**Kick-off: tethered drone for hammer-testing bridge decks from below**

A university group that studies ageing concrete needs a flying machine that sounds the underside of road bridges. Today they close a lane and send people up on a lift with hammers. They want a tethered drone that flies up to the deck, presses itself on, rolls along and strikes the concrete while it records. They will run it themselves and build experiments around it, so they must be able to open it, change things and repair it. We build ten a year.

What it has to do:

- Work at 30 m height on the group's tether: 380 V DC, 5 mm thick, about 20 g/m, with an earth and a pair for the ground station's stop button.
- Press on the deck with at least 25 N at that height.
- Roll at 10 m/min on decks and haunches that slope up to 25 degrees.
- Sound a strip at least 80 mm wide, in lines no more than 40 mm apart, with a blow at least every 100 mm along each line.
- Strike with 0.2 J or more, and cope with ridges and hollows of 5 mm.
- Record sound and pictures against distance travelled.
- Touch a girder's flat side without a rotor reaching it.
- Stay in the air for at least a minute if the tether's power fails, so that it can land.

It may weigh 6 kg without the tether. To go through the van's door it may be 1.3 m across and 950 mm high, standing on its own feet. It works outdoors in dry weather, in concrete dust.

Cost matters moderately: this is a mid-priced instrument. Our builder is a small prototype workshop. It does no carbon-fibre work, and ten machines a year will not pay for moulds.

## Design

**Lift first, because everything hangs on it**

The brief allows 6 kg. I budget 4.5 kg, but with fittings and wiring I expect about 5.39 kg. Thirty metres of tether add 0.6 kg, so the rotors hold up 5.99 kg, or 59 N, and must add 25 N of press. That calls for at least 84 N.

Four rotors or six? Inside a 1.3 m circle, with 30 mm between discs and from each disc to a straight-sided guard, four discs can be about 415 mm and six about 371 mm. That is 0.54 m² against 0.65 m², and more disc area means less power for the same lift. I take six, and stop at 13 inch (330 mm) propellers to keep the craft small. The motors stand on a radius of 360 mm, which leaves 30 mm between tips.

I estimate 8.9 kg of lift (87 N) at 7,200 rpm and 1.45 kW. Each motor then gives 0.25 N m × 754 rad/s = 190 W at its shaft, and is rated 350 W. The spare is 87 − 59 = 28 N.

The guard is a hexagonal prism of thin rods, tied to the airframe by the rotor arms below and six spokes above. When two of its corners touch a flat wall, the propeller tips are still 30 mm away. Over its corner balls it measures 2 × (575 + 9.5) = 1,169 mm.

Carbon tube is out, so the airframe's tubes are 7075 aluminium with walls of 0.4 or 0.5 mm. An arm is 10 mm across with a 0.5 mm wall. Its thrust of 14.6 N acts 244 mm outside the hub's socket, and 3,560 N mm over 33.8 mm³ is 105 MPa, far below the alloy's yield of about 500 MPa. Spring pins clock each arm in the hub and each motor mount on its arm, so no rotor can twist out of plane.

**Lying flat on a sloping deck**

The simplest head would be wheels fixed to the top of the guard. On a 25 degree haunch the whole craft would then lean 25 degrees. Its weight would pull 59 × sin 25° = 25 N down the slope, while the press of 34 N at a friction of 0.7 holds only 24 N, with nothing left to climb with. A level craft pushes straight up, and a friction of tan 25° = 0.47 is enough. So the craft stays nearly level and the head tilts, on a mast that also yaws.

One servo turns the yaw spindle. Two 6802 bearings 29 mm apart carry the spindle, because 20 N of grip at the wheels, 0.35 m up, is 7 N m, or 240 N on each bearing. The servo's spline floats and feels only torque. When the carriage steers by skidding, its wheels do most of the work: 4 × 5 N × 98 mm gives 2.0 N m, and the servo adds 1.5 N m.

A second servo tilts the head through a 16 to 32 tooth belt, which gives 2.9 N m. Holding a 1 kg carriage about 130 mm from the axis takes 1.3 N m at the worst angle. On a 25 degree haunch the press passes just beyond the upper axle, and keeping the lower one on takes about 0.8 N m.

Servos are too slow to follow concrete, so two sprung axes do the last degrees: 8 degrees each way in pitch and 10 in rock. Five degrees of pitch takes about 8 N on one axle, which the press supplies. Below the carriage, four posts with springs of 0.4 N/mm soften the contact. At 28 N of press plus the carriage's own weight they give 15 of their 30 mm.

Four gear motors of 35 rpm drive 110 mm wheels: 35 × π × 0.11 = 12 m/min.

**Four blows that don't care about the surface**

A hammer on a crank has a fixed reach. Set for a 5 mm hollow, it would drive 10 mm too far on a 5 mm ridge and throw the carriage off. I let the hammer fly free instead. A cam presses a tappet down about 21 mm against a spring and drops it. The tappet stops on rubber and its 38 g steel piston flies on. At rest the tips lie 8 mm under the tyres' plane, and they can fly 14 mm.

The spring rises from 13 to 29 N, so it stores 21 N × 21 mm = 0.44 J. The tappet keeps its share and a light return spring takes some. I estimate 0.28 J at the tyres' plane and 0.25 J in a 5 mm hollow.

Four cams a quarter turn apart share one shaft, so the motor cocks one spring at a time. That takes 29 N × 14.3 mm = 0.41 N m, plus about 0.16 N m of rubbing at the cam. The drive gives 0.85 N m at 120 rpm. Each line gets two blows a second, one every 83 mm at 10 m/min. The lines are 32 mm apart over 96 mm.

Two microphones in foam-lined cups, two cameras with lamps and two range sensors ride on two side booms. A sprung odometer wheel runs beside the carriage, since driven wheels slip.

**Power, and losing it**

A 1.5 kW converter turns 380 V into 24 V in a cage under the hub, with a finned sink and two fans for its 40 W of loss. The tether hangs from a swinging strap near the craft's axis, so a side pull does not bend the strap. A six-cell 1.3 Ah battery holds 29 Wh, or 130 s at the 800 W of hovering. Battery and converter meet in the power switch, which the ground station's stop pair latches off. With a single switch, one fault would cut off both sources and drop the craft from 30 m. So the case holds two in parallel, each good for 100 A against the 62 A of full load, and both obey the stop pair and the arming switch. The second costs 42 g, or 0.4 N of lift. The flight controller is told if one half fails, and a stop on the ground before each flight shows that both still open.

The looms have slack loops at yaw, tilt and suspension. The carriage's supply pair is tied to the mast between two of them, to keep it away from the propellers.

**Making and opening ten a year**

Without moulds, the branching pieces are laser-sintered PA12: hubs, guard corners, mast, rocker, carriage. Printing makes sockets and hollow shells free, but each closed space needs a hole for its powder, and press-fit bearing seats are printed small and reamed. Tubes are sawn and bonded into sockets with 0.4 mm of play. Flat plates are routed from laminate, and the cage's trays are laser-cut and folded. Shafts and the pistons are turned, because they need hard or true surfaces. Motors, servos, bearings and most electronics are bought.

The lower hub takes its arms first, then the deck with its yaw unit, the guard, the motor pods, the cage and the legs. Mast, rocker and carriage follow on top. Motor pods, legs and cage come off with screws once their leads are freed, and the carriage lifts off after four post screws and two plugs. A broken guard rod has to be cut out of its bond.

**Against the brief**

- Width: met, 1,169 mm of 1,300. Height: met, 827 mm of 950, to the odometer wheel.
- Mass: about 5.39 kg of the 6 kg by estimate, to be weighed. It is well over my own 4.5 kg budget.
- Work at 30 m with 25 N of press: 28 N by estimate, to be tested. Full thrust leaves only about 50 W of the converter for everything else, so the press drops when the head's motors peak. At 25 N the rotors take 1.45 kW × (84 / 87)^1.5 = 1.38 kW, which leaves about 120 W, but servos and carriage can peak together at 11.5 A × 12 V = 138 W. The press then falls short, so the controllers must keep these peaks apart, or the converter must grow; that has to be worked out before release.
- Speed: met on level decks, 12 m/min against 10 at the motors' rated speed; on a 25 degree haunch to be tested.
- Slope: the angle is met for rolling up and down it; across it the head gives only 10 degrees. That is a miss, and more would swing the side cameras down into the spokes. Booms that clear the spokes at 25 degrees still have to be worked out, and the model doesn't have them. The head's release waits on the group: will it accept sounding steeper haunches only up and down? Grip on dusty concrete is to be tested. With a guard corner foremost and the suspension pressed in by 15 mm, the guard touches a flat face at about 33 degrees. The head tilts to 90 degrees, but the rest only serves edges and short haunches.
- Strip, lines and spacing: met, at 96, 32 and, at 10 m/min, 83 mm, against 80, 40 and 100.
- Ridges and hollows: met, with 8 mm of clearance and 6 mm of reach against 5 mm. Blow energy: to be tested.
- Recording: the equipment is there, but whether the microphones hear a hollow spot over six rotors is to be tested.
- Girder contact: met on flat faces, by 30 mm. The guard is open, so a thin bar or a cable can still get in. That can bring the craft down, and stays open: the guard needs a net, which isn't in the model yet and whose weight and drag have to be worked out. Until then the manual must bar flights close to either.
- A minute without tether power: about two by calculation, to be tested. Either half of the power switch carries the craft alone. The leads that the halves share and the arming switch are single, and a fault there still drops it from 30 m. Before release the leads must be doubled, and the enable must hold if the arming switch fails in flight; the model has neither. The stop button drops it too, so the manual must have the ground below fenced off, and the group has yet to say whether it accepts such a stop.
- Dry weather and dust: to be tested. The linear bearings are sealed, but the circuit boards lie open, so they still need lacquering against dust, and rain ends the day.
- The group's tether: met. The grip takes 5 mm, and the inlet plug has four poles and earth, for the supply and the stop pair.
- Opening and repair: met for what is screwed on, missed for the bonded tubes. These need an adhesive that hot air loosens before the PA12 softens; its hold in summer heat is to be tested before the first tube is glued.
- Cost: not costed. Bought parts, prints and workshop hours must be priced for ten machines first.

design.py (build123d, millimetres) builds the pieces and their assembly, and ends with product, the parts list, where each made piece names the folder of its shop programs. Its other words: bodies: what moves as one, the first standing still; joins: how the copies of a body hold; joints: a tree, each at 0 in the pose drawn; stops: copies that meet at the end of a range; couples: gears, screws, belts and cables; followers: pushed along until they touch; springs: their two ends; cables: drawn only; order: each copy with the way it comes from, and how far; show: about six seconds of the product at work; yearly: how many are made in a year; spec: the ratings, loads, sizes and flows of such a product; drives: what moves each axis; tools: tool points with their payload; balances: it walks, flies, swims or balances. Part 1 of 4:

FILE: design.py
"""Tethered hexacopter that presses a wheeled carriage under a bridge deck and sounds the concrete."""
import math

from build123d import *


TUBE_D, ROD_D, SKID_D = 10, 7, 6
TUBE_WALL, STRONG_WALL = 0.4, 0.5  # the second for tubes that take thrust or knocks
BOND = 0.4  # play of a printed socket or pilot
SKIN = 1.2  # wall of hollow prints
SPLIT = 0.4  # half the gap of a split clamp
PRINT_STOCK = 0.5  # a bore that is reamed is printed this much under its size
REAM_STOCK = 0.02
RELIEF, RELIEF_W = 0.6, 1  # the groove at a seat's shoulder in which the reamer ends: over the bore, wide
PRESS, PUSH, RUN = 0.06, 0.04, 0.1  # reamed bores: under a bearing, over a fixed shaft, over a running one
END_PLAY, PINCH = 0.3, 0.4  # along a turning shaft; how much shorter a shaft is than the stack that it clamps
LEAD = 0.4  # lead-in of bores and shafts
M3_CLEAR, PILOT, PILOT_DEPTH = 3.4, 2.3, 9
PIN_D, PIN_L, ARM_PIN_L, HUB_PIN_D = 2, 12, 16, 2.1  # slotted spring pins, 2.3 across when free, grip in holes of 2 to 2.1
SMALL_BEARING, YAW_BEARING = (6, 13, 5), (15, 24, 5)  # 686 and 6802: bore, outside, width
SMALL_RACE, YAW_RACE = 8.2, 17.8  # shoulders that touch only the inner ring
SMALL_LIP, YAW_LIP = 11.4, 21.6  # shoulders that touch only the outer ring
FLANGE_D, FLANGE_T = 15, 1  # of an F686
SHAFT_D, SMALL_SEAT, YAW_SEAT = SMALL_BEARING[0], SMALL_BEARING[1] - PRESS, YAW_BEARING[1] - PRESS
SHAFT_BORE = SHAFT_D + PUSH
BUSH = (8.1, 10, 7)  # polymer plain bearing for an 8 mm stem, as pressed into a 10 H7 seat
BALL_BUSH = (5.02, 10, 15)  # LM5UU
SPACER_TUBE = (8, 6.2)  # goes over a 6 mm shaft and meets only inner rings

# Guard
GUARD_R, Z_ARM, Z_SPOKE = 575, 324, 458
AZIMUTHS = range(0, 360, 60)
CORNER_BALL, CORNER_REACH, CORNER_FLOOR, ROD_PAST = 19, 36, 10, 7
ARM_ROOT, SPOKE_ROOT = 60, 70
ARM_L, SPOKE_L = GUARD_R - CORNER_FLOOR - ARM_ROOT, GUARD_R - CORNER_FLOOR - SPOKE_ROOT
ROD_L, POST_L = GUARD_R - CORNER_FLOOR + ROD_PAST, Z_SPOKE - Z_ARM - 2 * CORNER_FLOOR

HUB_R, HUB_H, HUB_REACH, UPPER_HUB_R = 72, 20, 116, 96
PLATE_T, DECK_T, HUB_WALL = 1.5, 2.5, 1.6
LOWER_WALL, HUB_FLANGE_R, HUB_FLANGE_T = 2.8, 58, 1.6  # the lower hub's ring is a channel, which takes the arms' moments on landing
STANDOFF_R, STANDOFF_D, RIM_SCREW_R, YAW_SCREW_R = 55, 5, 78, 24
Z_BELLY, Z_FLOOR, Z_DECK = Z_ARM - HUB_H / 2 - PLATE_T, Z_ARM + HUB_H / 2 + PLATE_T, Z_SPOKE + HUB_H / 2
HUB_WINDOWS = [(0, 0, 22), (0, -34, 16), (0, 34, 16), (-41, 0, 20), (41, 0, 20)]
DECK_WINDOW_R, DECK_WINDOW_D = 62, 36
POWER_BOARD, POWER_HOLES, SPACER_L, BOARD_T = (84, 70), (36, 29), 12, 1.6
ROTOR_SOCKETS, PILOT_SOCKET = 15, (-22, 30)  # pitch along each side; the flight controller's
BUS_PADS, BUS_PITCH = (-16, -26), 14  # take the two 6 mm2 leads from the power switch
BONDING_PAD = (21, 14)  # takes the wire from the cage

# Rotors
MOTOR_R, MOUNT_H, MOUNT_TOP, CAP_H = 360, 58, 2, 8
MOUNT_ROWS = [(SPLIT, 36, 21), (10, 34, 21), (22, 26, 20.5), (34, 21, 20), (46, 20.5, 20), (MOUNT_H, 21.5, 21)]  # height, half length, half width
CLAMP_SCREWS, CLAMP_SEAT, CLAMP_TOP = (24, 9.5), 3, 13
ARM_PINS = (ARM_ROOT + 5, MOTOR_R - 28)  # radii of the two upright pins that clock an arm in the hub and a motor on the arm
MOTOR_HOLES = [(9.5, 0), (-9.5, 0), (0, 12.5), (0, -12.5)]  # M3 on 19 and 25, the usual outrunner base
RING_D, RING_BORE, RING_SPOKE, RING_T = 92, 74, 6, 1
MOTOR_D, MOTOR_H, MOTOR_SHAFT = 42, 28, 4
PROP_D, PROP_PITCH, PROP_HUB, PROP_SCREWS, PROP_PLATE_T = 330, 127, 6, 6, 2  # 13 x 5 inch
BLADE_ROWS = [(8.2, 10, 3.6), (28, 22, 3), (58, 35, 2.4), (97, 33, 2), (135, 24, 1.4), (158, 13, 1), (PROP_D / 2, 5, 0.8)]  # radius, chord, thickness
ESC_R, ESC_SIZE, TIE_PITCH = 155, (54, 24, 9), 30
LEAD_TIE_R, LEAD_PITCH, LEAD_Z = 290, 2.2, 6.1  # where a motor's three leads are tied on their arm

# Landing gear
LEG_R, LEG_SPLAY, LEG_ROOT, LEG_L, BRACKET_L = 220, 20.5, 16, 293, 97
BRACKET_TOP, BRACKET_HEAD, LEG_SCREWS = (22, 16), 11, 10
Z_BRACE, BRACE_L = 103, 366
FOOT_D, FOOT_W, FOOT_Y, SKID_L = 56, 12, 246, 514
LEG_X, LEG_Y = LEG_R * math.cos(math.radians(60)), LEG_R * math.sin(math.radians(60))
LEG_WAY = Vector(math.sin(math.radians(LEG_SPLAY)), 0, -math.cos(math.radians(LEG_SPLAY)))
ELBOW_S, SKID_S = (Z_BRACE - Z_ARM) / LEG_WAY.Z, (FOOT_D / 2 - Z_ARM) / LEG_WAY.Z
ELBOW_X, SKID_X = LEG_X + ELBOW_S * LEG_WAY.X, LEG_X + SKID_S * LEG_WAY.X

# Power cage
CAGE_W, CAGE_D, Z_CAGE, Z_CAGE_TOP = 138, 120, 183, 266
TRAY_T, TRAY_LIP, TRAY_BEND = 1, 15, 1.5
CAGE_POSTS, HANGERS, PILLAR_D = (60, 49), (24, 46), 6
CONVERTER, CONVERTER_Y, CONVERTER_HOLES, GLAND_L = (110, 36, 9.5), 22, (38, 12), 10
SINK, SINK_BASE, THIN_FINS = (82, 42, 18), 2.5, (15, 22, 29)
FAN, FAN_X, FAN_HOLES, VENT_D = (40, 40, 10), 22, 16, 30  # 40 mm fan, holes on a square of 32
BATTERY, BATTERY_Y, STRAP_W, PAD_T = (76, 36, 38), -28, 16, 2
SWITCH_AT, SWITCH_BUSH, EARTH_AT, FUSE = (54, -24), 6, (24, -3), (12, 8, 41)
BEAM_W, BEAM_L, BEAM_SCREWS, ANCHOR_SCREWS = 6, 116, (-53, 53), (-7.5, -1)  # leads the tether's pull into the tray's lips
POWER_SWITCH, POWER_SWITCH_Y, POWER_SWITCH_HOLES = (64, 28, 24), -27, [(0, -10), (0, 10)]  # two switches in one case, which hangs under the top tray
REGULATOR, REGULATOR_AT, CHARGER, CHARGER_AT = (28, 44, 12), (-47, -14), (22, 40, 8), (53, -23)

# Tether anchor: a strap that swings under a short lug, so that the tether only ever pulls it straight
ANCHOR_T, ANCHOR_Y, ANCHOR_W, EYE_D, Z_ANCHOR, Z_EYE = 2, 7, 16, 6, Z_CAGE - BEAM_W, 80
LUG_DROP, LUG_LIP, LINK_R, LINK_WIRE = 11.5, 19, 7, 1.5  # the lug's eye under the beam; its flange, from the near face
EYE_PLAY = (EYE_D - LINK_WIRE) / 2 - 0.1
ANCHOR_L = Z_ANCHOR - LUG_DROP - 2 * (LINK_R + EYE_PLAY) - Z_EYE  # between the strap's eyes
GRIP_L = 24
FILTER, FILTER_X, FILTER_SCREWS = (24, 18, 62), 18, [(2, 21), (2, 41)]
Z_FILTER, Z_SUPPLY_PLUG, Z_STOP_PLUG, Z_TETHER_PLUG = 78, 128, 90, 100
SUPPLY_PLUG, STOP_PLUG = (16, 28, 12, 8), (13, 28, 8, 7)  # across, long, thread, its length: M12 x 1 and M8 x 1 round plugs
ELBOW_PLUG, ELBOW_OUTLET = (16, 24, 12, 8), (17, 20)  # M12 x 1 angled plug; where its cable leaves

# Yaw unit; heights from the deck's underside
YAW = 16
YAW_TUBE, YAW_LOW, YAW_HIGH, YAW_SERVO = 30, -12, 22, -28
SPINDLE_FLANGE, SPINDLE_T, SPINDLE_BORE, MAST_SCREWS = 48, 3, 11, (18, 10)
COLLAR_D, COLLAR_H = 22, 7
SERVO_LUG, SERVO_LUG_T, SERVO_HOLES = -11, 2.5, [(x, y) for x in (-14, 34) for y in (-5, 5)]  # standard servo, lugs 48 x 10
SPLINE_D, SPLINE_ROOT, SPLINE_TEETH, SPLINE_PLAY, SPLINE_TOP, SPLINE_L = 6, 5.45, 25, 0.05, 6, 4  # 25T servo spline
HORN_D, HORN_T, HORN_H, HORN_SCREWS = 20, 3, 5, 7  # disc horn, four M3 on a circle of 14
SPINDLE_END, SPINDLE_TOP = YAW_SERVO + SPLINE_TOP - SPLINE_L, YAW_HIGH + 0.5 + SPINDLE_T

# Mast, cross and rocker; x across, y along the travel, z from the tilt axis
Z_TILT = 628
MAST_FOOT, FOOT_T, TURNTABLE_D, ANTENNA_X = Z_DECK + SPINDLE_TOP - Z_TILT, 3, 132, -76
CHEEK_IN, CHEEK_OUT, CHEEK_R, MAST_WALL = 38, 45, 22, 1.8
LOOM_TIE_X, LOOM_TIE_Z, LOOM_BAR, PAIR_D, PAIR_PITCH = -26, -88, 12, 2.4, 2.5  # the carriage's supply pair is tied to the bar between two slots of the rear wall
BELT_PITCH, BELT_L, BELT_W, BELT_T, BELT_X, PULLEY_TEETH = 5, 275, 9, 1.7, 29, (16, 32)  # HTD 5M
PULLEY_R = [n * BELT_PITCH / (2 * math.pi) - 0.57 for n in PULLEY_TEETH]
BELT_FREE = BELT_L - sum(PULLEY_TEETH) * BELT_PITCH / 2
SERVO_Z = -(BELT_FREE + math.sqrt(BELT_FREE**2 - 8 * (PULLEY_R[1] - PULLEY_R[0]) ** 2)) / 4
SERVO_X, WEB_T = 16, 3
SUPPORT_T, SUPPORT_SCREWS, PULLEY_PIN_L = 2.5, (9, 18.5), 20  # the servo pulley's outer bearing
SUPPORT_DROP = 12  # its plate lies so far under the bearing, out of the rocker's way at full tilt
SUPPORT_HOLES = [(along * SUPPORT_SCREWS[0] - SUPPORT_DROP, across * SUPPORT_SCREWS[1]) for across in (-1, 1) for along in (-1, 1)]
TILT_RANGE, PITCH_SWING = (-15, 90), 8
BUFFER_X, BUFFER_ARM, BUFFER_GAP, LEDGE = -32, 17, 6, (12, 9)
# the tilt pulley turns the cross by a finger between two springs
PULLEY_BACK, TILT_COLLAR = BELT_X - BELT_W / 2 - 1.5, (12, 0.7, 2)  # the sleeve's collar: across, from, to
FINGER_X, FINGER_W, FINGER_L = (8.5, 20.5), 10, 30
PITCH_SPRING_X, PITCH_ARM, PITCH_SEAT, BOX_W, BOX_FLOOR = 16.5, 19, 21, 52, 25
ROCK_Z, ROCK_SPAN, EAR_OUT, ROCK_SPRING_X, ROCK_SEAT, ROCK_GAP = 20, 16, 22, 17, 9, 3.4
DECK_LOW, DECK_HIGH = 36, 40  # the rocker's platform
SPRING_POSTS, POST_D, POST_FOOT, POST_SEAT, POST_SPIGOT, POST_TOP, TRAVEL = (52, 63), 5, 33, 42, 48, 130, 30
SLEEVE_D, SLEEVE_SEAT, SLEEVE_FLOOR = 15, 92, 93.5
COMPUTER, AUDIO, SHELF_Y = (65, 30, 10), (44, 22, 8), 37.5  # on and under the rocker's rear shelf
BOOM_ROOT, BOOM_END = 61, 245
RANGER_X, MICROPHONE_X, CUP_D, CUP_BORE, CUP_LOW, CUP_HIGH = 105, 157, 40, 38, 16, 64
MICROPHONE, CUP_FLOOR, WIND_CAP_T = (10, 24), CUP_LOW + 2, 14
MICROPHONE_FOOT = CUP_HIGH - WIND_CAP_T - 2 - MICROPHONE[1]
CAMERA_BOX, CAMERA_X, CAMERA_Z = (104, 34, 44), 44, -76  # from the boom's end
LENS_X, LAMP_X, LAMP_SCREWS = CAMERA_X - 8, CAMERA_X + 35, [(0, -7), (0, 7)]

# Carriage, in the same frame
WALL_IN, WALL_OUT, AXLE_Y, AXLE_Z = 64, 67, 80, 139
WHEEL_D, TYRE_T, TYRE_W, WHEEL_SPOKES = 110, 2, 16, 6
# along an axle, from the wall's inner face
AXLE_START, AXLE_SOCKET, AXLE_SCREW, AXLE_BEARINGS, WHEEL_START, AXLE_PIN, AXLE_END, HUB_END = 6.5, 6.5, 9, (12, 20), 26, 47, 51, 55
AXLE_HEAD, HOUSING_SCREWS, HOUSING_PILOT = 10, 13, 16
GEARMOTOR_SCREWS, GEARMOTOR_SHAFT, MOTOR_SHAFT_L = 5.5, 3, 12  # 16 mm gear motor; the 25 mm one's shaft is as long
CARRIAGE_BOARD, BOARD_Y, BOARD_Z, BOARD_HOLES = (124, 37), -35.5, 112, (57, 14)
SOCKET_ROW, SUPPLY_SOCKET, SERIAL_SOCKET, STRIKER_SOCKET, WHEEL_SOCKETS = -14, -12.8, -3.5, 9.3, (-44, 44, 26.2, -26.2)  # along the board's front edge
WHEEL_POLES, STRIKER_POLES = 2, 2.5  # pitch of the motors' six-pole sockets, JST PH and XH
ODOMETER_SOCKET, SWITCH_SOCKET = (45, 6), (45, 13.5)

# Strikers: a cam cocks a tappet, which throws its piston; the piston flies on alone to the concrete, and falls back out of harm's way
PISTON_X, TREAD_Z = (-48, -16, 16, 48), AXLE_Z + WHEEL_D / 2
PARKED, FLIGHT = 8, 14  # a tip at rest under the tyres' plane; its free way, which reaches 6 into a hollow
CAM_Y, CAM_Z, CAM_BASE, CAM_START, STROKE = 24, 136, 14.3, 7.5, 20.5
CAM_T, CAM_H, CAM_HUB, CAM_OFFSET, CAM_REST, CAM_ROOT_R, CAM_TIP_R = 3, 10, 12, 9, -1, 0.5, 1
CAM_PIN = (CAM_T + CAM_H) / 2
CAM_SLOT, CAM_SPIGOT, CAM_FLANGE_T = 35, (17, 6.5), 2  # the slots that let the pinned shaft into the walls lean so far back
TAPPET_D, TAPPET_T, TAPPET_SLEEVE, TAPPET_Z = 31, 4, 11, CAM_Z - CAM_START
FACE_T, FACE_SPIGOT, FACE_PLAY = 0.5, 11.5, 0.3  # the steel washer that faces a tappet
STEM_D, PISTON_TAIL, PISTON_TIP, TIP_R, ROOT_R = 8, 92, TREAD_Z - PARKED, 6, 0.4
PISTON_COLLAR, COLLAR_TOP = 13, TAPPET_Z + 2.5
TAPPET_BUFFER_T, BUFFER_T, GUIDE_D, GUIDE_BORE, RETURN_BORE = 3, 6, 17, 13.6, 10.6
RETURN_SEAT, GUIDE_BUSH, BRIDGE_Z = 157, 158.5, 172
BRIDGE_Y, BRIDGE_T, BRIDGE_WEB, BRIDGE_BOX = (-10.5, 8), 2.5, 36, 22  # front and back; wall; depths of its web and of its closed box
POWDER_D, POWDER_X, POWDER_Z = 4, (-60, -32, 0, 32, 60), 155  # a hole empties and drains each cell of the box
BAR_LOW, BAR_FLOOR, BAR_END, BAR_TOP, BAR_W, BAR_SCREW_Y, BAR_SCREW_Z = 84, 86, 100, 102, 22, 7.5, 92
BAR_SPIGOT, DUCT = 14, (10, 8)
MODULE, GEAR_TEETH, PINION_TEETH, GEAR_W, GEAR_X, GEAR_HUB, PINION_HUB, MESH_PLAY = 1, 62, 30, 5, -78, 5, 11, 0.2
DRIVE_LEAN, DRIVE_SCREWS, DRIVE_SHAFT, DRIVE_L = 4 * 360 / GEAR_TEETH, 8.5, 4, 66  # the motor lies four teeth behind the plumb line
GEAR_PIN = GEAR_W + GEAR_HUB / 2

# Odometer
OUTRIGGER_Y, OUTRIGGER_Z, OUTRIGGER_END, BRACKET_X = 20, 106, 180, (148, 183)  # the tube passes behind the range sensor's beam
FEELER_PIVOT, FEELER_WHEEL, FEELER_X, FEELER_T, FEELER_HUB, FEELER_SWING = (4, 150), (-30, 183), 183.3, 8, 20, 15
FEELER_SPRING_Y, FEELER_SHELF, FEELER_PAD, FEELER_TAIL = -14, 122, 146, (14, 22, 143, 151)
ODOMETER_D, ODOMETER_HUB, ODOMETER_W, ODOMETER_X, PIVOT_L = 32, 22, 10, 206, 36

# Coil springs: wire, outside, active coils, free length, fitted length
STRIKER_SPRING = (1.3, 17.2, 8, 55, TAPPET_Z - TAPPET_T - BAR_FLOOR)
RETURN_SPRING = (0.6, 10, 11, 48.5, RETURN_SEAT - COLLAR_TOP)
PITCH_SPRING = (1.2, 8, 6, 19.5, PITCH_SEAT - FINGER_W / 2)
SUSPENSION_SPRING = (0.9, 11, 14, 59, SLEEVE_SEAT - POST_SEAT)
ROCK_SPRING = (1.2, 9, 8, 32.5, DECK_LOW - ROCK_SEAT)
FEELER_SPRING = (0.7, 8, 9, 30, FEELER_PAD - FEELER_SHELF)

O = Vector(0, 0, 0)
X, Y, Z = Vector(1, 0, 0), Vector(0, 1, 0), Vector(0, 0, 1)
STANDING = (Align.CENTER, Align.CENTER, Align.MIN)
CUT = Mode.SUBTRACT


# ---------------------------------------------------------------- features

def polar(r, angle, z=0):
    return Vector(r * math.cos(math.radians(angle)), r * math.sin(math.radians(angle)), z)


def corners(x, y):
    return [(-x, -y), (x, -y), (x, y), (-x, y)]


def ring_of(r, start=30, step=60):
    return [tuple(polar(r, a))[:2] for a in range(start, start + 360, step)]


def on(at, way, x_dir=None):
    """The place whose z axis starts at a point and runs along a direction."""
    return Location(Plane(Vector(at), x_dir=x_dir, z_dir=Vector(way)))


def peg(at, way, d, length, mode=Mode.ADD):
    with Locations(on(at, way)):
        Cylinder(d / 2, length, align=STANDING, mode=mode)


def hole(at, way, d, depth):
    peg(at, way, d, depth, CUT)


def seat(mouth, way, d, depth, stock=0):
    """A bore with a lead-in at its mouth; stock is left in it for the reamer."""
    hole(mouth, way, d - stock, depth)
    with Locations(on(mouth, way)):
        Cone(d / 2 + LEAD, (d - stock) / 2, LEAD + stock / 2, align=STANDING, mode=CUT)


def relieved_seat(mouth, way, d, depth, stock):
    """A reamed seat with a groove at its shoulder, so that a ring goes right home."""
    seat(mouth, way, d, depth, stock)
    hole(Vector(mouth) + way * (depth - RELIEF_W), way, d + RELIEF, RELIEF_W)


def block(x0, x1, y0, y1, z0, z1, mode=Mode.ADD):
    with Locations(((x0 + x1) / 2, (y0 + y1) / 2, (z0 + z1) / 2)):
        Box(abs(x1 - x0), abs(y1 - y0), abs(z1 - z0), mode=mode)


def outline(plane, points, radius=0):
    with BuildSketch(plane) as sketch:
        Polygon(*points, align=None)
        if radius:
            fillet(sketch.vertices(), radius)
    return sketch.sketch


def rounded_bar(at, way, d, length, radius):
    with BuildPart() as bar:
        peg(at, way, d, length)
        fillet(bar.edges().filter_by(GeomType.CIRCLE), radius)
    return bar.part


def turned(profile):
    """A solid of revolution about z, from (radius, z) points."""
    with BuildPart() as piece:
        revolve(outline(Plane.XZ, profile), Axis.Z)
    return piece.part


def tube(d, bore, length):
    with BuildPart() as piece:
        with BuildSketch():
            Circle(d / 2)
            Circle(bore / 2, mode=CUT)
        extrude(amount=length)
    return piece.part


def casing(size, radius=2):
    with BuildPart() as piece:
        with BuildSketch():
            RectangleRounded(size[0], size[1], radius)
        extrude(amount=size[2])
    return piece.part


THREADS = {3: (0.5, 2.5), 4: (0.7, 3.3)}  # pitch, tap drill


def tapped(at, way, d, depth):
    """A blind thread, with the tap drill three pitches deeper."""
    pitch, core = THREADS[d]
    hole(at, way, d, depth)
    hole(at, way, core, depth + 3 * pitch)


# Round bars that are tapped at the ends: diameter, length, thread, its depth, ends
PILLARS = {
    "standoff": (STANDOFF_D, Z_DECK - Z_FLOOR, 3, 8, 2),
    "hanger": (PILLAR_D, Z_BELLY - Z_CAGE_TOP, 3, 8, 2),
    "cage_post": (PILLAR_D, Z_CAGE_TOP - Z_CAGE - 2 * TRAY_T, 3, 8, 2),
    "spring_post": (POST_D, POST_TOP - POST_FOOT, 3, 8, 2),
    "tilt_shaft": (SHAFT_D, 2 * (CHEEK_IN + SMALL_BEARING[2]) - PINCH, 3, 8, 2),
    "rock_shaft": (SHAFT_D, 2 * EAR_OUT - PINCH, 3, 8, 2),
    "feeler_pin": (SHAFT_D, PIVOT_L, 3, 8, 1),
    "cam_shaft": (SHAFT_D, WALL_OUT - GEAR_X, 3, 7, 1),
}


def pillar(name):
    d, length, thread, depth, ends = PILLARS[name]
    with BuildPart() as piece:
        Cylinder(d / 2, length, align=STANDING)
        chamfer(piece.edges().filter_by(GeomType.CIRCLE), 0.3)
        for at, way in [(Z * length, -Z), (O, Z)][:ends]:
            tapped(at, way, thread, depth)
    return piece.part


# ---------------------------------------------------------------- guard and airframe

# Sawn lengths: outside, bore, length
LENGTHS = {
    "arm": (TUBE_D, TUBE_D - 2 * STRONG_WALL, ARM_L),
    "spoke": (TUBE_D, TUBE_D - 2 * TUBE_WALL, SPOKE_L),
    "guard_rod": (ROD_D, ROD_D - 2 * STRONG_WALL, ROD_L),
    "guard_post": (ROD_D, ROD_D - 2 * TUBE_WALL, POST_L),
    "leg": (TUBE_D, TUBE_D - 2 * TUBE_WALL, LEG_L),
    "brace": (ROD_D, ROD_D - 2 * TUBE_WALL, BRACE_L),
    "skid": (SKID_D, SKID_D - 2 * TUBE_WALL, SKID_L),
    "boom": (TUBE_D, TUBE_D - 2 * STRONG_WALL, BOOM_END - BOOM_ROOT),
    "outrigger": (TUBE_D, TUBE_D - 2 * TUBE_WALL, OUTRIGGER_END - WALL_OUT),
    "foot": (FOOT_D, SKID_D, FOOT_W),
    "tyre": (WHEEL_D, WHEEL_D - 2 * TYRE_T, TYRE_W),
    "odometer_tyre": (ODOMETER_D, ODOMETER_HUB, ODOMETER_W),
    "wind_shield": (CUP_BORE, MICROPHONE[0], CUP_HIGH - WIND_CAP_T - CUP_FLOOR),
    "wind_cap": (CUP_BORE, 0, WIND_CAP_T),
    "piston_buffer": (GUIDE_BORE, RETURN_BORE, BUFFER_T),
    "tappet_buffer": (GUIDE_D, GUIDE_BORE, TAPPET_BUFFER_T),
    "rock_spacer": (*SPACER_TUBE, 2 * (ROCK_SPAN - SMALL_BEARING[2])),
    "bush_spacer": (TUBE_D, TUBE_D - 2 * STRONG_WALL, POST_TOP - SLEEVE_FLOOR - 2 * BALL_BUSH[2]),
    "board_spacer": (STANDOFF_D, 3, SPACER_L),
}


def make_arm():
    with BuildPart() as arm:
        add(tube(*LENGTHS["arm"]))
        for r in ARM_PINS:
            hole((-TUBE_D, 0, r - ARM_ROOT), X, PIN_D, 2 * TUBE_D)
    return arm.part


def make_spoke(): return tube(*LENGTHS["spoke"])
def make_guard_rod(): return tube(*LENGTHS["guard_rod"])
def make_guard_post(): return tube(*LENGTHS["guard_post"])
def make_leg(): return tube(*LENGTHS["leg"])
def make_brace(): return tube(*LENGTHS["brace"])
def make_skid(): return tube(*LENGTHS["skid"])
def make_boom(): return tube(*LENGTHS["boom"])
def make_outrigger(): return tube(*LENGTHS["outrigger"])
def make_foot(): return tube(*LENGTHS["foot"])
def make_tyre(): return tube(*LENGTHS["tyre"])
def make_odometer_tyre(): return tube(*LENGTHS["odometer_tyre"])
def make_wind_shield(): return tube(*LENGTHS["wind_shield"])
def make_wind_cap(): return round_bar(CUP_BORE, WIND_CAP_T)
def make_piston_buffer(): return tube(*LENGTHS["piston_buffer"])
def make_tappet_buffer(): return tube(*LENGTHS["tappet_buffer"])
def make_rock_spacer(): return tube(*LENGTHS["rock_spacer"])
def make_bush_spacer(): return tube(*LENGTHS["bush_spacer"])
def make_board_spacer(): return tube(*LENGTHS["board_spacer"])
def make_standoff(): return pillar("standoff")
def make_hanger(): return pillar("hanger")
def make_cage_post(): return pillar("cage_post")
def make_spring_post(): return pillar("spring_post")
def make_tilt_shaft(): return pillar("tilt_shaft")
def make_rock_shaft(): return pillar("rock_shaft")
def make_feeler_pin(): return pillar("feeler_pin")


def make_guard_corner():
    """Four sockets; one rod's bore runs right through, so that the ring can be closed."""
    through, blind = polar(1, 120), polar(1, 240)
    web = CORNER_REACH - 2
    with BuildPart() as corner:
        Sphere(CORNER_BALL / 2, rotation=(0, 90, 0))
        for way, d in ((-X, TUBE_D), (through, ROD_D), (blind, ROD_D), (-Z, ROD_D)):
            peg(way * 5, way, 13.4 if d == TUBE_D else 11.2, CORNER_REACH - 5)
        extrude(outline(Plane.XY, [(0, 0), tuple(through * web)[:2], (-web, 0), tuple(blind * web)[:2]]), SKIN / 2, both=True)
        for way in (-X, through, blind):
            extrude(outline(Plane(O, x_dir=way, z_dir=way.cross(Z)), [(0, 0), (0, -web), (3, -web), (web, -3), (web, 0)]), SKIN / 2, both=True)
        for way, d in ((-X, TUBE_D), (blind, ROD_D), (-Z, ROD_D)):
            seat(way * CORNER_REACH, -way, d + BOND, CORNER_REACH - CORNER_FLOOR)
        seat(through * CORNER_REACH, -through, ROD_D + BOND, CORNER_REACH + CORNER_BALL)
    return corner.part


def hexagon_wall(r, inner, z=-HUB_H / 2):
    with BuildSketch(Plane.XY.offset(z)) as wall:
        RegularPolygon(r, 6)
        RegularPolygon(inner, 6, mode=CUT)
    return wall.sketch


def make_lower_hub(stock=REAM_STOCK):
    with BuildPart() as hub:
        extrude(hexagon_wall(HUB_R, HUB_R - LOWER_WALL), HUB_H)
        for z in (-HUB_H / 2, HUB_H / 2 - HUB_FLANGE_T):
            extrude(hexagon_wall(HUB_R, HUB_FLANGE_R, z), HUB_FLANGE_T)
        with BuildSketch(Plane.XY.offset(-HUB_H / 2)):
            with PolarLocations(STANDOFF_R + 1.5, 6, 30):
                RectangleRounded(10, 8, 2)
        extrude(amount=HUB_H)
        with PolarLocations(0, 6):
            for reach, half in ((HUB_R - 4.5, 7.2), (HUB_R - 2, 3.2)):
                block(ARM_ROOT - 3, reach, -half, half, -HUB_H / 2, HUB_H / 2)
            peg(X * (ARM_ROOT - 2), X, TUBE_D + 3.6, HUB_REACH - ARM_ROOT)
            block(HUB_R - 2, HUB_REACH - 2, -0.8, 0.8, -HUB_H / 2 + 1, HUB_H / 2 - 1)
            with Locations(on(X * (HUB_REACH - 9), X, Y)):
                add(casing((21, 18, 9), 5))
            seat(X * HUB_REACH, -X, TUBE_D + BOND, HUB_REACH - ARM_ROOT)
            hole((ARM_PINS[0], 0, -HUB_H / 2), Z, HUB_PIN_D - stock, HUB_H)
        with Locations(*ring_of(STANDOFF_R)):
            Hole(M3_CLEAR / 2)
    return hub.part


def make_upper_hub():
    reach = UPPER_HUB_R + 6
    with BuildPart() as hub:
        extrude(hexagon_wall(UPPER_HUB_R, UPPER_HUB_R - HUB_WALL), HUB_H)
        with BuildSketch(Plane.XY.offset(HUB_H / 2)):
            with PolarLocations(RIM_SCREW_R + 0.5, 6, 30):
                RectangleRounded(8.6, 8, 2)
        extrude(amount=-PILOT_DEPTH - 2)
        with PolarLocations(0, 6):
            peg(X * (SPOKE_ROOT - 2), X, TUBE_D + 4, reach - SPOKE_ROOT + 2)
            block(SPOKE_ROOT, UPPER_HUB_R - 1, -1, 1, 0, HUB_H / 2)
            seat(X * reach, -X, TUBE_D + BOND, reach - SPOKE_ROOT)
        for x, y in ring_of(RIM_SCREW_R):
            hole((x, y, HUB_H / 2), -Z, PILOT, PILOT_DEPTH)
    return hub.part


def flat_piece(shape, holes, thickness):
    with BuildPart() as piece:
        extrude(shape, thickness)
        for x, y, d in holes:
            hole((x, y, 0), Z, d, thickness)
    return piece.part


def hexagon(r):
    return outline(Plane.XY, ring_of(r, 0), 6)


def make_hub_plate():
    screws = ring_of(STANDOFF_R) + corners(*HANGERS) + corners(*POWER_HOLES)
    return flat_piece(hexagon(HUB_R - 1), HUB_WINDOWS + [(x, y, M3_CLEAR) for x, y in screws], PLATE_T)


def make_deck():
    screws = ring_of(STANDOFF_R) + ring_of(RIM_SCREW_R) + ring_of(YAW_SCREW_R, 45, 90)
    windows = [(0, 0, YAW_TUBE + BOND)] + [(x, y, DECK_WINDOW_D) for x, y in ring_of(DECK_WINDOW_R, 0)]
    return flat_piece(hexagon(UPPER_HUB_R - 1), windows + [(x, y, M3_CLEAR) for x, y in screws], DECK_T)


def make_power_board():
    wires = [(BUS_PADS[0] + side * BUS_PITCH / 2, -BUS_PADS[1], 4.4) for side in (-1, 1)]
    return flat_piece(outline(Plane.XY, corners(*(v / 2 for v in POWER_BOARD)), 3), wires + [(x, y, 3.2) for x, y in corners(*POWER_HOLES)], BOARD_T)


def make_carriage_board():
    return flat_piece(outline(Plane.XY, corners(*(v / 2 for v in CARRIAGE_BOARD)), 2), [(x, y, 3.2) for x, y in corners(*BOARD_HOLES)], BOARD_T)


# ---------------------------------------------------------------- rotors

def clamp_blocks():
    for side in (-1, 1):
        block(side * 19, side * 40, -13.5, 13.5, -CAP_H, CLAMP_TOP, CUT)


def make_motor_mount(stock=REAM_STOCK):
    with BuildPart() as room:
        for z, a, b in MOUNT_ROWS:
            with BuildSketch(Plane.XY.offset(z)):
                Ellipse(a - SKIN - 0.2, b - SKIN)
        loft()
        block(-30, 30, -30, 30, MOUNT_H - MOUNT_TOP, MOUNT_H + 1, CUT)
        clamp_blocks()
    with BuildPart() as mount:
        for z, a, b in MOUNT_ROWS:
            with BuildSketch(Plane.XY.offset(z)):
                Ellipse(a, b)
        loft()
        add(room.part, mode=CUT)
        hole(X * -40, X, TUBE_D, 80)
        for x, y in corners(*CLAMP_SCREWS):
            hole((x, y, 0), Z, PILOT, CLAMP_TOP - 1.5)
        hole(X * (ARM_PINS[1] - MOTOR_R), Z, HUB_PIN_D - stock, CLAMP_TOP + 0.5)
        for x, y, d in [(0, 0, 9)] + [(x, y, M3_CLEAR) for x, y in MOTOR_HOLES]:
            hole((x, y, MOUNT_H), -Z, d, MOUNT_TOP)
    return mount.part


def make_mount_cap():
    _, a, b = MOUNT_ROWS[0]
    with BuildPart() as room:
        with BuildSketch():
            Ellipse(a - 1.7, b - 1.7)
        extrude(amount=SKIN - CAP_H)
        clamp_blocks()
    with BuildPart() as cap:
        with BuildSketch(Plane.XY.offset(-SPLIT)):
            Ellipse(a, b)
        extrude(amount=SPLIT - CAP_H)
        fillet(cap.edges().group_by(Axis.Z)[0], 1.5)
        add(room.part, mode=CUT)
        hole(X * -40, X, TUBE_D, 80)
        hole(O, -Z, 5, CAP_H)  # drain
        hole(X * (ARM_PINS[1] - MOTOR_R), -Z, PIN_D + 2 * BOND, CAP_H)
        for x, y in corners(*CLAMP_SCREWS):
            hole((x, y, 0), -Z, M3_CLEAR, CAP_H)
            hole((x, y, -CLAMP_SEAT), -Z, 6, CAP_H)
    return cap.part


def make_motor_ring():
    with BuildSketch() as windows:
        Circle(RING_BORE / 2)
        Circle(MOTOR_D / 2, mode=CUT)
        with PolarLocations(0, 2, 45, 180):
            Rectangle(RING_D, RING_SPOKE, mode=CUT)
        fillet(windows.vertices(), 3)
    with BuildSketch() as ring:
        Circle(RING_D / 2)
        add(windows.sketch, mode=CUT)
    return flat_piece(ring.sketch, [(0, 0, 9)] + [(x, y, M3_CLEAR) for x, y in MOTOR_HOLES], RING_T)


def make_motor_stator():
    r = MOTOR_D / 2
    with BuildPart() as stator:
        add(turned([(2.05, 0), (r - 2, 0), (r, 2), (r, 5.5), (7, 5.5), (7, 8), (r - 3.5, 8), (r - 3.5, 19), (2.05, 19)]))
        for x, y in MOTOR_HOLES:
            hole((x, y, 0), Z, 3, 5.5)
    return stator.part


def make_motor_bell():
    r, s = MOTOR_D / 2, MOTOR_SHAFT / 2
    with BuildPart() as bell:
        add(turned([(0, 1), (s, 1), (s, 19.1), (4, 19.1), (4, 21), (r - 3.2, 21), (r - 3.2, 6.5), (r, 6.5), (r, 21), (r - 3, 25), (10, MOTOR_H), (s, MOTOR_H), (s, MOTOR_H + PROP_HUB), (0, MOTOR_H + PROP_HUB)]))
        for x in (-PROP_SCREWS, PROP_SCREWS):
            hole((x, 0, MOTOR_H), -Z, 3, 6)
        with PolarLocations(14, 6, 30):
            hole(Z * 20, Z, 5, 8)
    return bell.part


def make_propeller(hand):
    """hand 1 turns anticlockwise seen from above, -1 clockwise."""
    with BuildPart() as blade:
        for r, chord, thick in BLADE_ROWS:
            twist = math.degrees(math.atan(PROP_PITCH / (2 * math.pi * r))) * min(r / 55, 1) ** 1.3
            with BuildSketch(Plane.YZ.offset(r) * Pos(0, PROP_HUB / 2) * Rot(0, 0, hand * twist)):
                with BuildLine():
                    back = ThreePointArc((chord / 2, 0.2), (0, thick * 0.6), (-chord / 2, 0.2))
                    face = ThreePointArc((-chord / 2, -0.2), (0, -thick * 0.4), (chord / 2, -0.2))
                    Line(back @ 1, face @ 0)
                    Line(face @ 1, back @ 0)
                make_face()
        loft()
    with BuildPart() as propeller:
        Cylinder(10, PROP_HUB, rotation=(0, 0, 90), align=STANDING)
        for turn in (0, 180):
            add(blade.part, rotation=(0, 0, turn))
        with Locations((-PROP_SCREWS, 0), (PROP_SCREWS, 0)):
            Hole(1.6)
        Hole(MOTOR_SHAFT / 2)
    return propeller.part


def make_propeller_plate():
    with BuildSketch() as disc:
        Circle(9.5)
    return flat_piece(disc.sketch, [(0, 0, MOTOR_SHAFT + 0.2), (-PROP_SCREWS, 0, 3.2), (PROP_SCREWS, 0, 3.2)], PROP_PLATE_T)


def make_speed_controller():
    length, width, thick = ESC_SIZE
    with BuildPart() as controller:
        with BuildSketch(Plane.YZ):
            with Locations((0, -TUBE_D / 2 - thick / 2)):
                RectangleRounded(width, thick, 3)
        extrude(amount=length / 2, both=True)
    return controller.part


def band(circles, thickness, width):
    """A closed band round circles (x, y, radius) that are listed anticlockwise."""
    def hull(more):
        with BuildSketch() as face:
            points = []
            for (x0, y0, r0), (x1, y1, r1) in zip(circles, circles[1:] + circles[:1]):
                out = polar(1, math.degrees(math.atan2(y1 - y0, x1 - x0) - math.acos((r0 - r1) / math.hypot(x1 - x0, y1 - y0))))
                points.append((Vector(x0, y0) + out * (r0 + more), Vector(x1, y1) + out * (r1 + more)))
            with BuildLine():
                for (a, b), (c, _) in zip(points, points[1:] + points[:1]):
                    Line(a, b)
                    TangentArc(b, c, tangent=b - a)
            make_face()
        return face.sketch
    with BuildPart() as piece:
        extrude(hull(thickness), width / 2, both=True)
        extrude(hull(0), width / 2, both=True, mode=CUT)
    return piece.part


def make_cable_tie():
    x, top, low = ESC_SIZE[1] / 2 - 3, -TUBE_D / 2 - 3, -TUBE_D / 2 - ESC_SIZE[2] + 3
    return band([(0, 0, TUBE_D / 2), (-x, top, 3), (-x, low, 3), (x, low, 3), (x, top, 3)], 0.8, 3.5)


def make_lead_tie():
    return band([(0, 0, TUBE_D / 2), (LEAD_PITCH, LEAD_Z, 1.1), (-LEAD_PITCH, LEAD_Z, 1.1)], 0.8, 2.5)


def make_loom_tie():
    wall, core, end, apart = MAST_WALL / 2, PAIR_D / 2, LOOM_BAR / 2, PAIR_PITCH / 2
    return band([(-wall, end, wall), (-wall, -end, wall), (core, -apart, core), (core, apart, core)], 0.8, 2.5)


# ---------------------------------------------------------------- landing gear

def make_leg_bracket():
    """Hangs under the arm at -60 degrees, and splays its leg toward +x."""
    arm, (a, b) = polar(1, -60), BRACKET_TOP
    level = lambda z: Plane((0, 0, z), x_dir=arm, z_dir=Z)
    across = lambda s: Plane(LEG_WAY * s, x_dir=arm - LEG_WAY * arm.dot(LEG_WAY), z_dir=-LEG_WAY)
    with BuildPart() as room:
        with BuildSketch(level(-BRACKET_HEAD)):
            Ellipse(a - SKIN, b - SKIN)
        with BuildSketch(across(BRACKET_L - 12)):
            Ellipse(10.8, 9.5)
        loft()
        hole(O, LEG_WAY, TUBE_D + BOND + 2 * SKIN, BRACKET_L)
    with BuildPart() as bracket:
        with BuildSketch(level(-BRACKET_HEAD)):
            Ellipse(a, b)
        with BuildSketch(across(BRACKET_L)):
            Ellipse(10.5, 10)
        loft()
        with BuildSketch(level(-BRACKET_HEAD)):
            Ellipse(a, b)
        extrude(amount=BRACKET_HEAD - SPLIT)
        add(room.part, mode=CUT)
        hole(arm * -30, arm, TUBE_D, 60)
        seat(LEG_WAY * BRACKET_L, -LEG_WAY, TUBE_D + BOND, BRACKET_L - LEG_ROOT)
        for side in (-1, 1):
            hole(Z.cross(arm) * side * LEG_SCREWS, -Z, PILOT, PILOT_DEPTH)
            hole(arm * side * 14.5, -Z, 9, BRACKET_HEAD + 2)  # powder escape
    return bracket.part


def make_left_leg_bracket():
    with BuildPart() as bracket:
        add(mirror(make_leg_bracket(), Plane.YZ, mode=Mode.PRIVATE))
    return bracket.part


def make_leg_cap():
    a, b = BRACKET_TOP
    with BuildPart() as cap:
        with BuildSketch(Plane.XY.offset(SPLIT)):
            Ellipse(a, b)
        extrude(amount=15)
        fillet(cap.edges().group_by(Axis.Z)[-1], 5)
        hole(X * -30, X, TUBE_D, 60)
        for side in (-1, 1):
            hole((0, side * LEG_SCREWS, 0), Z, M3_CLEAR, 16)
            hole((0, side * LEG_SCREWS, CLAMP_SEAT), Z, 6, 16)
            hole((side * 11.5, 0, 0), Z, 15, 13)  # lightening pocket
        hole(O, Z, 9, 13)
    return cap.part


def make_leg_elbow():
    """Joins a leg to the brace, which leaves toward -x."""
    up, below, above, reach, d = -LEG_WAY, 14, 50, 57, 27
    with BuildPart() as room:
        add(rounded_bar(up * (2 - below), up, d - 2.2, below + above - 4, 5.5))
        add(rounded_bar(O, -X, d - 3.2, reach - 2, 5))
        hole(up * -below, up, TUBE_D + 2.6, below + above)
        hole(O, -X, ROD_D + 2.6, reach)
    with BuildPart() as elbow:
        add(rounded_bar(up * -below, up, d, below + above, 6))
        add(rounded_bar(O, -X, d - 1, reach, 6))
        add(room.part, mode=CUT)
        seat(up * above, -up, TUBE_D + BOND, below + above)
        seat(X * -reach, X, ROD_D + BOND, reach - (ELBOW_X - BRACE_L / 2))
        for at in (up * 38, X * -44):
            hole(at + Y * 7.5, Y, 4, 7)  # powder escape
    return elbow.part


def make_skid_tee():
    """The skid runs along y, the leg along z."""
    half, reach = 32, 34
    with BuildPart() as tee:
        add(rounded_bar(Y * -half, Y, 16, 2 * half, 3))
        add(rounded_bar(Z * -3, Z, 15, reach + 3, 1.5))
        extrude(outline(Plane.YZ, [(-half + 4, 0), (half - 4, 0), (0, reach)]), 1, both=True)
        seat(Y * half, -Y, SKID_D + BOND, 2 * half)
        for end in (-1, 1):
            hole(Y * end * 8, Y * end, 13, half - 14)  # relief between the bonded lands
        seat(Z * reach, -Z, TUBE_D + BOND, reach - (SKID_S - LEG_ROOT - LEG_L))
    return tee.part


def make_lashing_eye():
    """Sits in the middle of a brace, and ties the craft down."""
    with BuildPart() as eye:
        add(rounded_bar(X * -15, X, 14, 30, 2))
        add(rounded_bar(X * -6, X, 24, 12, 1))
        seat(X * 15, -X, ROD_D + BOND, 30)
        hole((-15, 0, -9), X, 3, 30)
    return eye.part


# ---------------------------------------------------------------- power cage

def tray_cutouts():
    """The holes of a cage tray; both trays are alike."""
    screws = corners(*CAGE_POSTS) + corners(*HANGERS) + [(x, y + CONVERTER_Y) for x, y in corners(*CONVERTER_HOLES)]
    with BuildSketch() as cutouts:
        with Locations(*screws, *[(x, y + POWER_SWITCH_Y) for x, y in POWER_SWITCH_HOLES], *[(0, y) for y in BEAM_SCREWS], *[(side * EARTH_AT[0], EARTH_AT[1]) for side in (-1, 1)]):
            Circle(M3_CLEAR / 2)
        for side in (-1, 1):
            with Locations((side * FAN_X, CONVERTER_Y)):
                Circle(VENT_D / 2)
            with Locations((side * SWITCH_AT[0], SWITCH_AT[1])):
                Circle(SWITCH_BUSH / 2 + 0.15)
            with Locations((side * (BATTERY[0] / 2 + 0.5), BATTERY_Y)):
                RectangleRounded(3, STRAP_W + 2, 1)
            with Locations((side * 18, BATTERY_Y + 2)):
                RectangleRounded(26, 24, 4)
            with Locations((side * 55, 14)):
                RectangleRounded(16, 50, 4)
    return cutouts.sketch


def make_cage_tray():
    with BuildPart() as tray:
        with BuildSketch(Plane.YZ) as section:
            Rectangle(CAGE_D, TRAY_LIP, align=(Align.CENTER, Align.MIN))
            with Locations((0, TRAY_T)):
                Rectangle(CAGE_D - 2 * TRAY_T, TRAY_LIP, align=(Align.CENTER, Align.MIN), mode=CUT)
            fillet(section.vertices().group_by(Axis.Y)[1], TRAY_BEND)
            fillet(section.vertices().group_by(Axis.Y)[0], TRAY_BEND + TRAY_T)
        extrude(amount=CAGE_W / 2, both=True)
        extrude(tray_cutouts(), TRAY_T, mode=CUT)
    return tray.part


def make_anchor_beam():
    with BuildPart() as beam:
        Box(BEAM_W, BEAM_L, BEAM_W, align=STANDING)
        with Locations(*[(0, y) for y in BEAM_SCREWS + ANCHOR_SCREWS]):
            Hole(1.5)
    return beam.part


def lug_blade(plane, top):
    """The hanging part of the anchor lug, with its eye."""
    with BuildSketch(plane) as blade:
        with Locations((0, -LUG_DROP)):
            Rectangle(ANCHOR_W, top + LUG_DROP, align=(Align.CENTER, Align.MIN))
            Circle(ANCHOR_W / 2)
            Circle(EYE_D / 2, mode=CUT)
    return blade.sketch


def make_anchor_lug():
    t, back, knee = ANCHOR_T, ANCHOR_Y + ANCHOR_T, -2.5 * ANCHOR_T
    with BuildPart() as lug:
        with BuildSketch(Plane.YZ) as section:
            Polygon((ANCHOR_Y - LUG_LIP, 0), (ANCHOR_Y - LUG_LIP, -t), (ANCHOR_Y, -t), (ANCHOR_Y, knee), (back, knee), (back, 0), align=None)
            fillet([v for v in section.vertices() if (v.X, v.Y) == (ANCHOR_Y, -t)], t)
            fillet([v for v in section.vertices() if (v.X, v.Y) == (back, 0)], 2 * t)
        extrude(amount=ANCHOR_W / 2, both=True)
        extrude(lug_blade(Plane.XZ.offset(-back), -2 * t), t, dir=-Y)
        for y in ANCHOR_SCREWS:
            hole((0, y, 0), -Z, M3_CLEAR, t)
    return lug.part


WING_HOLES = [(FILTER_X + x, Z_FILTER + z - Z_EYE) for x, z in FILTER_SCREWS]


def anchor_strap():
    """An eye at each end, and a wing for the inlet filter."""
    (x, low), (_, high) = WING_HOLES
    with BuildSketch() as strap:
        with Locations((0, ANCHOR_L / 2)):
            SlotCenterToCenter(ANCHOR_L, ANCHOR_W, rotation=90)
        with Locations((0, (low + high) / 2)):
            Rectangle(x + 7, high - low + 14, align=(Align.MIN, Align.CENTER))
        fillet([v for v in strap.vertices() if 1 < v.Y < ANCHOR_L - 1], 3)
        with Locations((0, 0), (0, ANCHOR_L)):
            Circle(EYE_D / 2, mode=CUT)
        with Locations(*WING_HOLES):
            Circle(M3_CLEAR / 2, mode=CUT)
    return strap.sketch


def make_tether_anchor():
    return flat_piece(anchor_strap(), [], ANCHOR_T)


FAN_SCREWS = [(side * (FAN_X + k * FAN_HOLES), k * FAN_HOLES) for side in (-1, 1) for k in (-1, 1)]
SINK_THREAD = 7


def sink_section():
    """Base, thin fins, and four thick fins that take the screws."""
    with BuildSketch(Plane.XZ) as section:
        Rectangle(SINK[0], SINK_BASE, align=(Align.CENTER, Align.MIN))
        for fins, width in ((THIN_FINS, 1.4), ((FAN_X - FAN_HOLES, FAN_X + FAN_HOLES), 5.4)):
            with Locations(*[(side * x, 0) for x in fins for side in (-1, 1)]):
                Rectangle(width, SINK[2], align=(Align.CENTER, Align.MIN))
    return section.sketch


def make_heat_sink():
    with BuildPart() as sink:
        extrude(sink_section(), SINK[1] / 2, both=True)
        for x, y in corners(*CONVERTER_HOLES):
            tapped((x, y, 0), Z, 3, SINK_THREAD)
        for x, y in FAN_SCREWS:
            tapped((x, y, SINK[2]), -Z, 3, SINK_THREAD)
    return sink.part


def make_converter():
    with BuildPart() as converter:
        add(casing(CONVERTER))
        peg((CONVERTER[0] / 2, 0, CONVERTER[2] / 2), X, 8.5, GLAND_L)  # grips the 380 V cable
        with Locations(*corners(*CONVERTER_HOLES)):
            Hole(M3_CLEAR / 2)
    return converter.part


def make_fan():
    with BuildPart() as fan:
        add(casing(FAN, 3))
        Hole(FAN[0] / 2 - 1)
        peg(O, Z, 18, FAN[2] - 0.5)
        with PolarLocations(0, 4):
            block(8, FAN[0] / 2 - 0.5, -1, 1, 0, 1.5)
        with PolarLocations(13, 7):
            with Locations((0, 0, 5.5)):
                Box(10.4, 7, 0.8, rotation=(40, 0, 0))
        with Locations(*corners(FAN_HOLES, FAN_HOLES)):
            Hole(M3_CLEAR / 2)
    return fan.part


def make_battery():
    with BuildPart() as battery:
        Box(*BATTERY, align=STANDING)
        fillet(battery.edges().filter_by(Axis.Y).group_by(Axis.Z)[-1], 3)
    return battery.part


def make_battery_strap():
    x, top, w, low = BATTERY[0] / 2, PAD_T + BATTERY[2], BEAM_W / 2, 0.3 - TRAY_T - BEAM_W
    return band([(0.3 - x, 0.3 - TRAY_T, 0.3), (-w, low, 0.3), (w, low, 0.3), (x - 0.3, 0.3 - TRAY_T, 0.3), (x - 3, top - 3, 3), (3 - x, top - 3, 3)], 1, STRAP_W)


def make_plug(length, width, thick):
    """A mated pair of XT plugs, lying along x."""
    with BuildPart() as plug:
        with BuildSketch(Plane.YZ) as section:
            Rectangle(width, thick, align=(Align.CENTER, Align.MIN))
            chamfer(section.vertices().group_by(Axis.X)[-1], thick / 4)
        extrude(amount=length / 2, both=True)
        block(-0.3, 0.3, -width, width, thick - 0.5, thick, CUT)
    return plug.part


def make_tether_link():
    with BuildPart() as link:
        Torus(LINK_R, LINK_WIRE / 2)
    return link.part

def make_tether_grip():
    """Hangs by its eye, and holds the tether's aramid core; the cores go on to the plug."""
    with BuildPart() as grip:
        add(turned([(0, -6), (4, -6), (6, -9), (6, 5 - GRIP_L), (3.5, -GRIP_L), (0, -GRIP_L)]))
        with BuildSketch(Plane.XZ):
            with Locations((0, -2)):
                SlotOverall(14, 10, rotation=90)
            Circle(2.5, mode=CUT)
        extrude(amount=1, both=True)
    return grip.part


def make_round_plug(d, length, thread, reach):
    """Screws into a socket whose face lies on z = 0."""
    r = d / 2
    return turned([(0, -reach), (thread / 2, -reach), (thread / 2, 0), (r, 0), (r, 8), (r - 1, 8), (r - 1, 9), (r, 9), (r, length - 7), (r - 3.5, length), (0, length)])


def make_tether_plug():
    d, length, thread, reach = ELBOW_PLUG
    with BuildPart() as plug:
        add(rounded_bar(O, Z, d, length, 1))
        peg(Z * ELBOW_OUTLET[0], X, 10, ELBOW_OUTLET[1])
        hole(O, Z, thread, reach + 1)
    return plug.part


# Threads of the inlet filter: where each starts, its direction, diameter, pitch and length; the last is the inlet's stub
FILTER_THREADS = [
    *[(Vector(x, FILTER[1] / 2, z), -Y, 3, 0.5, 6) for x, z in FILTER_SCREWS],
    *[(Vector(FILTER[0] / 2, 0, z - Z_FILTER), -X, plug[2], 1, plug[3] + 1) for z, plug in ((Z_SUPPLY_PLUG, SUPPLY_PLUG), (Z_STOP_PLUG, STOP_PLUG))],
    (Vector(0, -FILTER[1] / 2, Z_TETHER_PLUG - Z_FILTER), -Y, ELBOW_PLUG[2], 1, ELBOW_PLUG[3])]


def make_inlet_filter():
    *sockets, (at, way, d, _, length) = FILTER_THREADS
    with BuildPart() as case:
        add(casing(FILTER, 1))
        peg(at, way, d, length)
        for at, way, d, _, length in sockets:
            hole(at, way, d, length)
    return case.part


def make_power_switch():
    with BuildPart() as switch:
        add(casing(POWER_SWITCH))
        for x, y in POWER_SWITCH_HOLES:
            hole((x, y, POWER_SWITCH[2]), -Z, 3, 7)
    return switch.part


def make_arming_switch():
    with BuildPart() as switch:
        block(-6.5, 6.5, -4, 4, -11, 0)
        block(-5, 5, -0.4, 0.4, -16, -11)
        peg(O, Z, SWITCH_BUSH, 8)
        peg(Z * 8, Z, 3, 7)
        add(rounded_bar(Z * 12, Z, 5, 7, 1.5))  # the lever is pulled to unlock it
    return switch.part


# ---------------------------------------------------------------- yaw and mast

def make_servo_case():
    with BuildPart() as case:
        with Locations((10, 0, -38)):
            add(casing((40, 20, 38)))
        block(-17, 37, -9, 9, SERVO_LUG, SERVO_LUG + SERVO_LUG_T)
        peg(O, Z, 13, 1.5)
        hole(Z * 1.5, -Z, SPLINE_D + 0.1, 10)
        with Locations(*SERVO_HOLES):
            Hole(M3_CLEAR / 2)
    return case.part


def spline(play=0):
    return [tuple(polar(((SPLINE_ROOT if k % 2 else SPLINE_D) + play) / 2, 180 * k / SPLINE_TEETH))[:2] for k in range(2 * SPLINE_TEETH)]


def make_servo_output():
    with BuildPart() as output:
        extrude(outline(Plane.XY.offset(SPLINE_TOP), spline()), SPLINE_L, dir=-Z)
        peg(Z * (SPLINE_TOP - SPLINE_L), -Z, SPLINE_D, 10.4)
        hole(Z * SPLINE_TOP, -Z, 3, 7)
    return output.part


HORN_HOLES = ring_of(HORN_SCREWS, 0, 90)


def make_servo_horn():
    with BuildPart() as horn:
        peg(O, Z, 9, HORN_H)
        peg(Z * HORN_H, -Z, HORN_D, HORN_T)
        extrude(outline(Plane.XY, spline(SPLINE_PLAY)), SPLINE_L, dir=Z, mode=CUT)
        Hole(1.6)
        with Locations(*HORN_HOLES):
            Hole(1.5)
    return horn.part


def make_yaw_housing(stock=REAM_STOCK):
    _, outer, width = YAW_BEARING
    lugs = YAW_SERVO + SERVO_LUG + SERVO_LUG_T
    with BuildPart() as housing:
        peg(O, -Z, 2 * YAW_SCREW_R + 10, 3)
        block(0, 38, -9, 9, -3, 0)
        peg(Z * YAW_LOW, Z, YAW_TUBE, YAW_HIGH - YAW_LOW)
        for x, y in ring_of(YAW_SCREW_R, 45, 90):
            peg((x, y, 0), -Z, 7, PILOT_DEPTH)
            hole((x, y, 0), -Z, PILOT, PILOT_DEPTH)
        block(30.5, 38, -9, 9, lugs, -3)
        block(-18, -10.5, -9, 9, lugs, -3)
        hole(Z * YAW_LOW, -Z, outer + 0.6, 30)
        hole(Z * YAW_LOW, Z, YAW_LIP, YAW_HIGH - YAW_LOW)
        relieved_seat(Z * YAW_HIGH, -Z, YAW_SEAT, width, stock)
        relieved_seat(Z * YAW_LOW, Z, YAW_SEAT, width, stock)
        for x, y in SERVO_HOLES:
            hole((x, y, lugs), Z, PILOT, PILOT_DEPTH)
    return housing.part


SPINDLE_FLOOR, SPINDLE_PILOT = SPINDLE_END + SPLINE_L + 1, 2
SPINDLE_SHAFT = [(YAW_BEARING[0] / 2 - LEAD, SPINDLE_END), (YAW_BEARING[0] / 2, SPINDLE_END + LEAD), (YAW_BEARING[0] / 2, YAW_HIGH), (YAW_RACE / 2, YAW_HIGH),
                 (YAW_RACE / 2, SPINDLE_TOP - SPINDLE_T), (SPINDLE_FLANGE / 2, SPINDLE_TOP - SPINDLE_T)]
SPINDLE_HEAD = [(SPINDLE_FLANGE / 2, SPINDLE_TOP), (YAW_BEARING[0] / 2, SPINDLE_TOP), (YAW_BEARING[0] / 2, SPINDLE_TOP + SPINDLE_PILOT - LEAD), (YAW_BEARING[0] / 2 - LEAD, SPINDLE_TOP + SPINDLE_PILOT)]


def make_yaw_spindle():
    """The servo's spline floats in it, so that the bearings alone carry the head."""
    top = SPINDLE_TOP + SPINDLE_PILOT
    with BuildPart() as spindle:
        add(turned([(0, SPINDLE_END), *SPINDLE_SHAFT, *SPINDLE_HEAD, (0, top)]))
        hole(Z * top, -Z, SPINDLE_BORE, top - SPINDLE_FLOOR)
        extrude(outline(Plane.XY.offset(SPINDLE_END), spline(SPLINE_PLAY)), SPINDLE_FLOOR - SPINDLE_END, dir=Z, mode=CUT)
        with Locations(*corners(*MAST_SCREWS)):
            Hole(1.5)
    return spindle.part


COLLAR_BORE, COLLAR_SCREW = YAW_BEARING[0] + 0.05, 3.2
COLLAR_SKIN = [(COLLAR_D / 2, 0), (COLLAR_D / 2, COLLAR_H - 0.5), (YAW_RACE / 2, COLLAR_H - 0.5), (YAW_RACE / 2, COLLAR_H)]


def make_yaw_collar():
    with BuildPart() as collar:
        add(turned([(COLLAR_BORE / 2, 0), *COLLAR_SKIN, (COLLAR_BORE / 2, COLLAR_H)]))
        hole(Z * COLLAR_SCREW, Y, 3, COLLAR_D)
    return collar.part
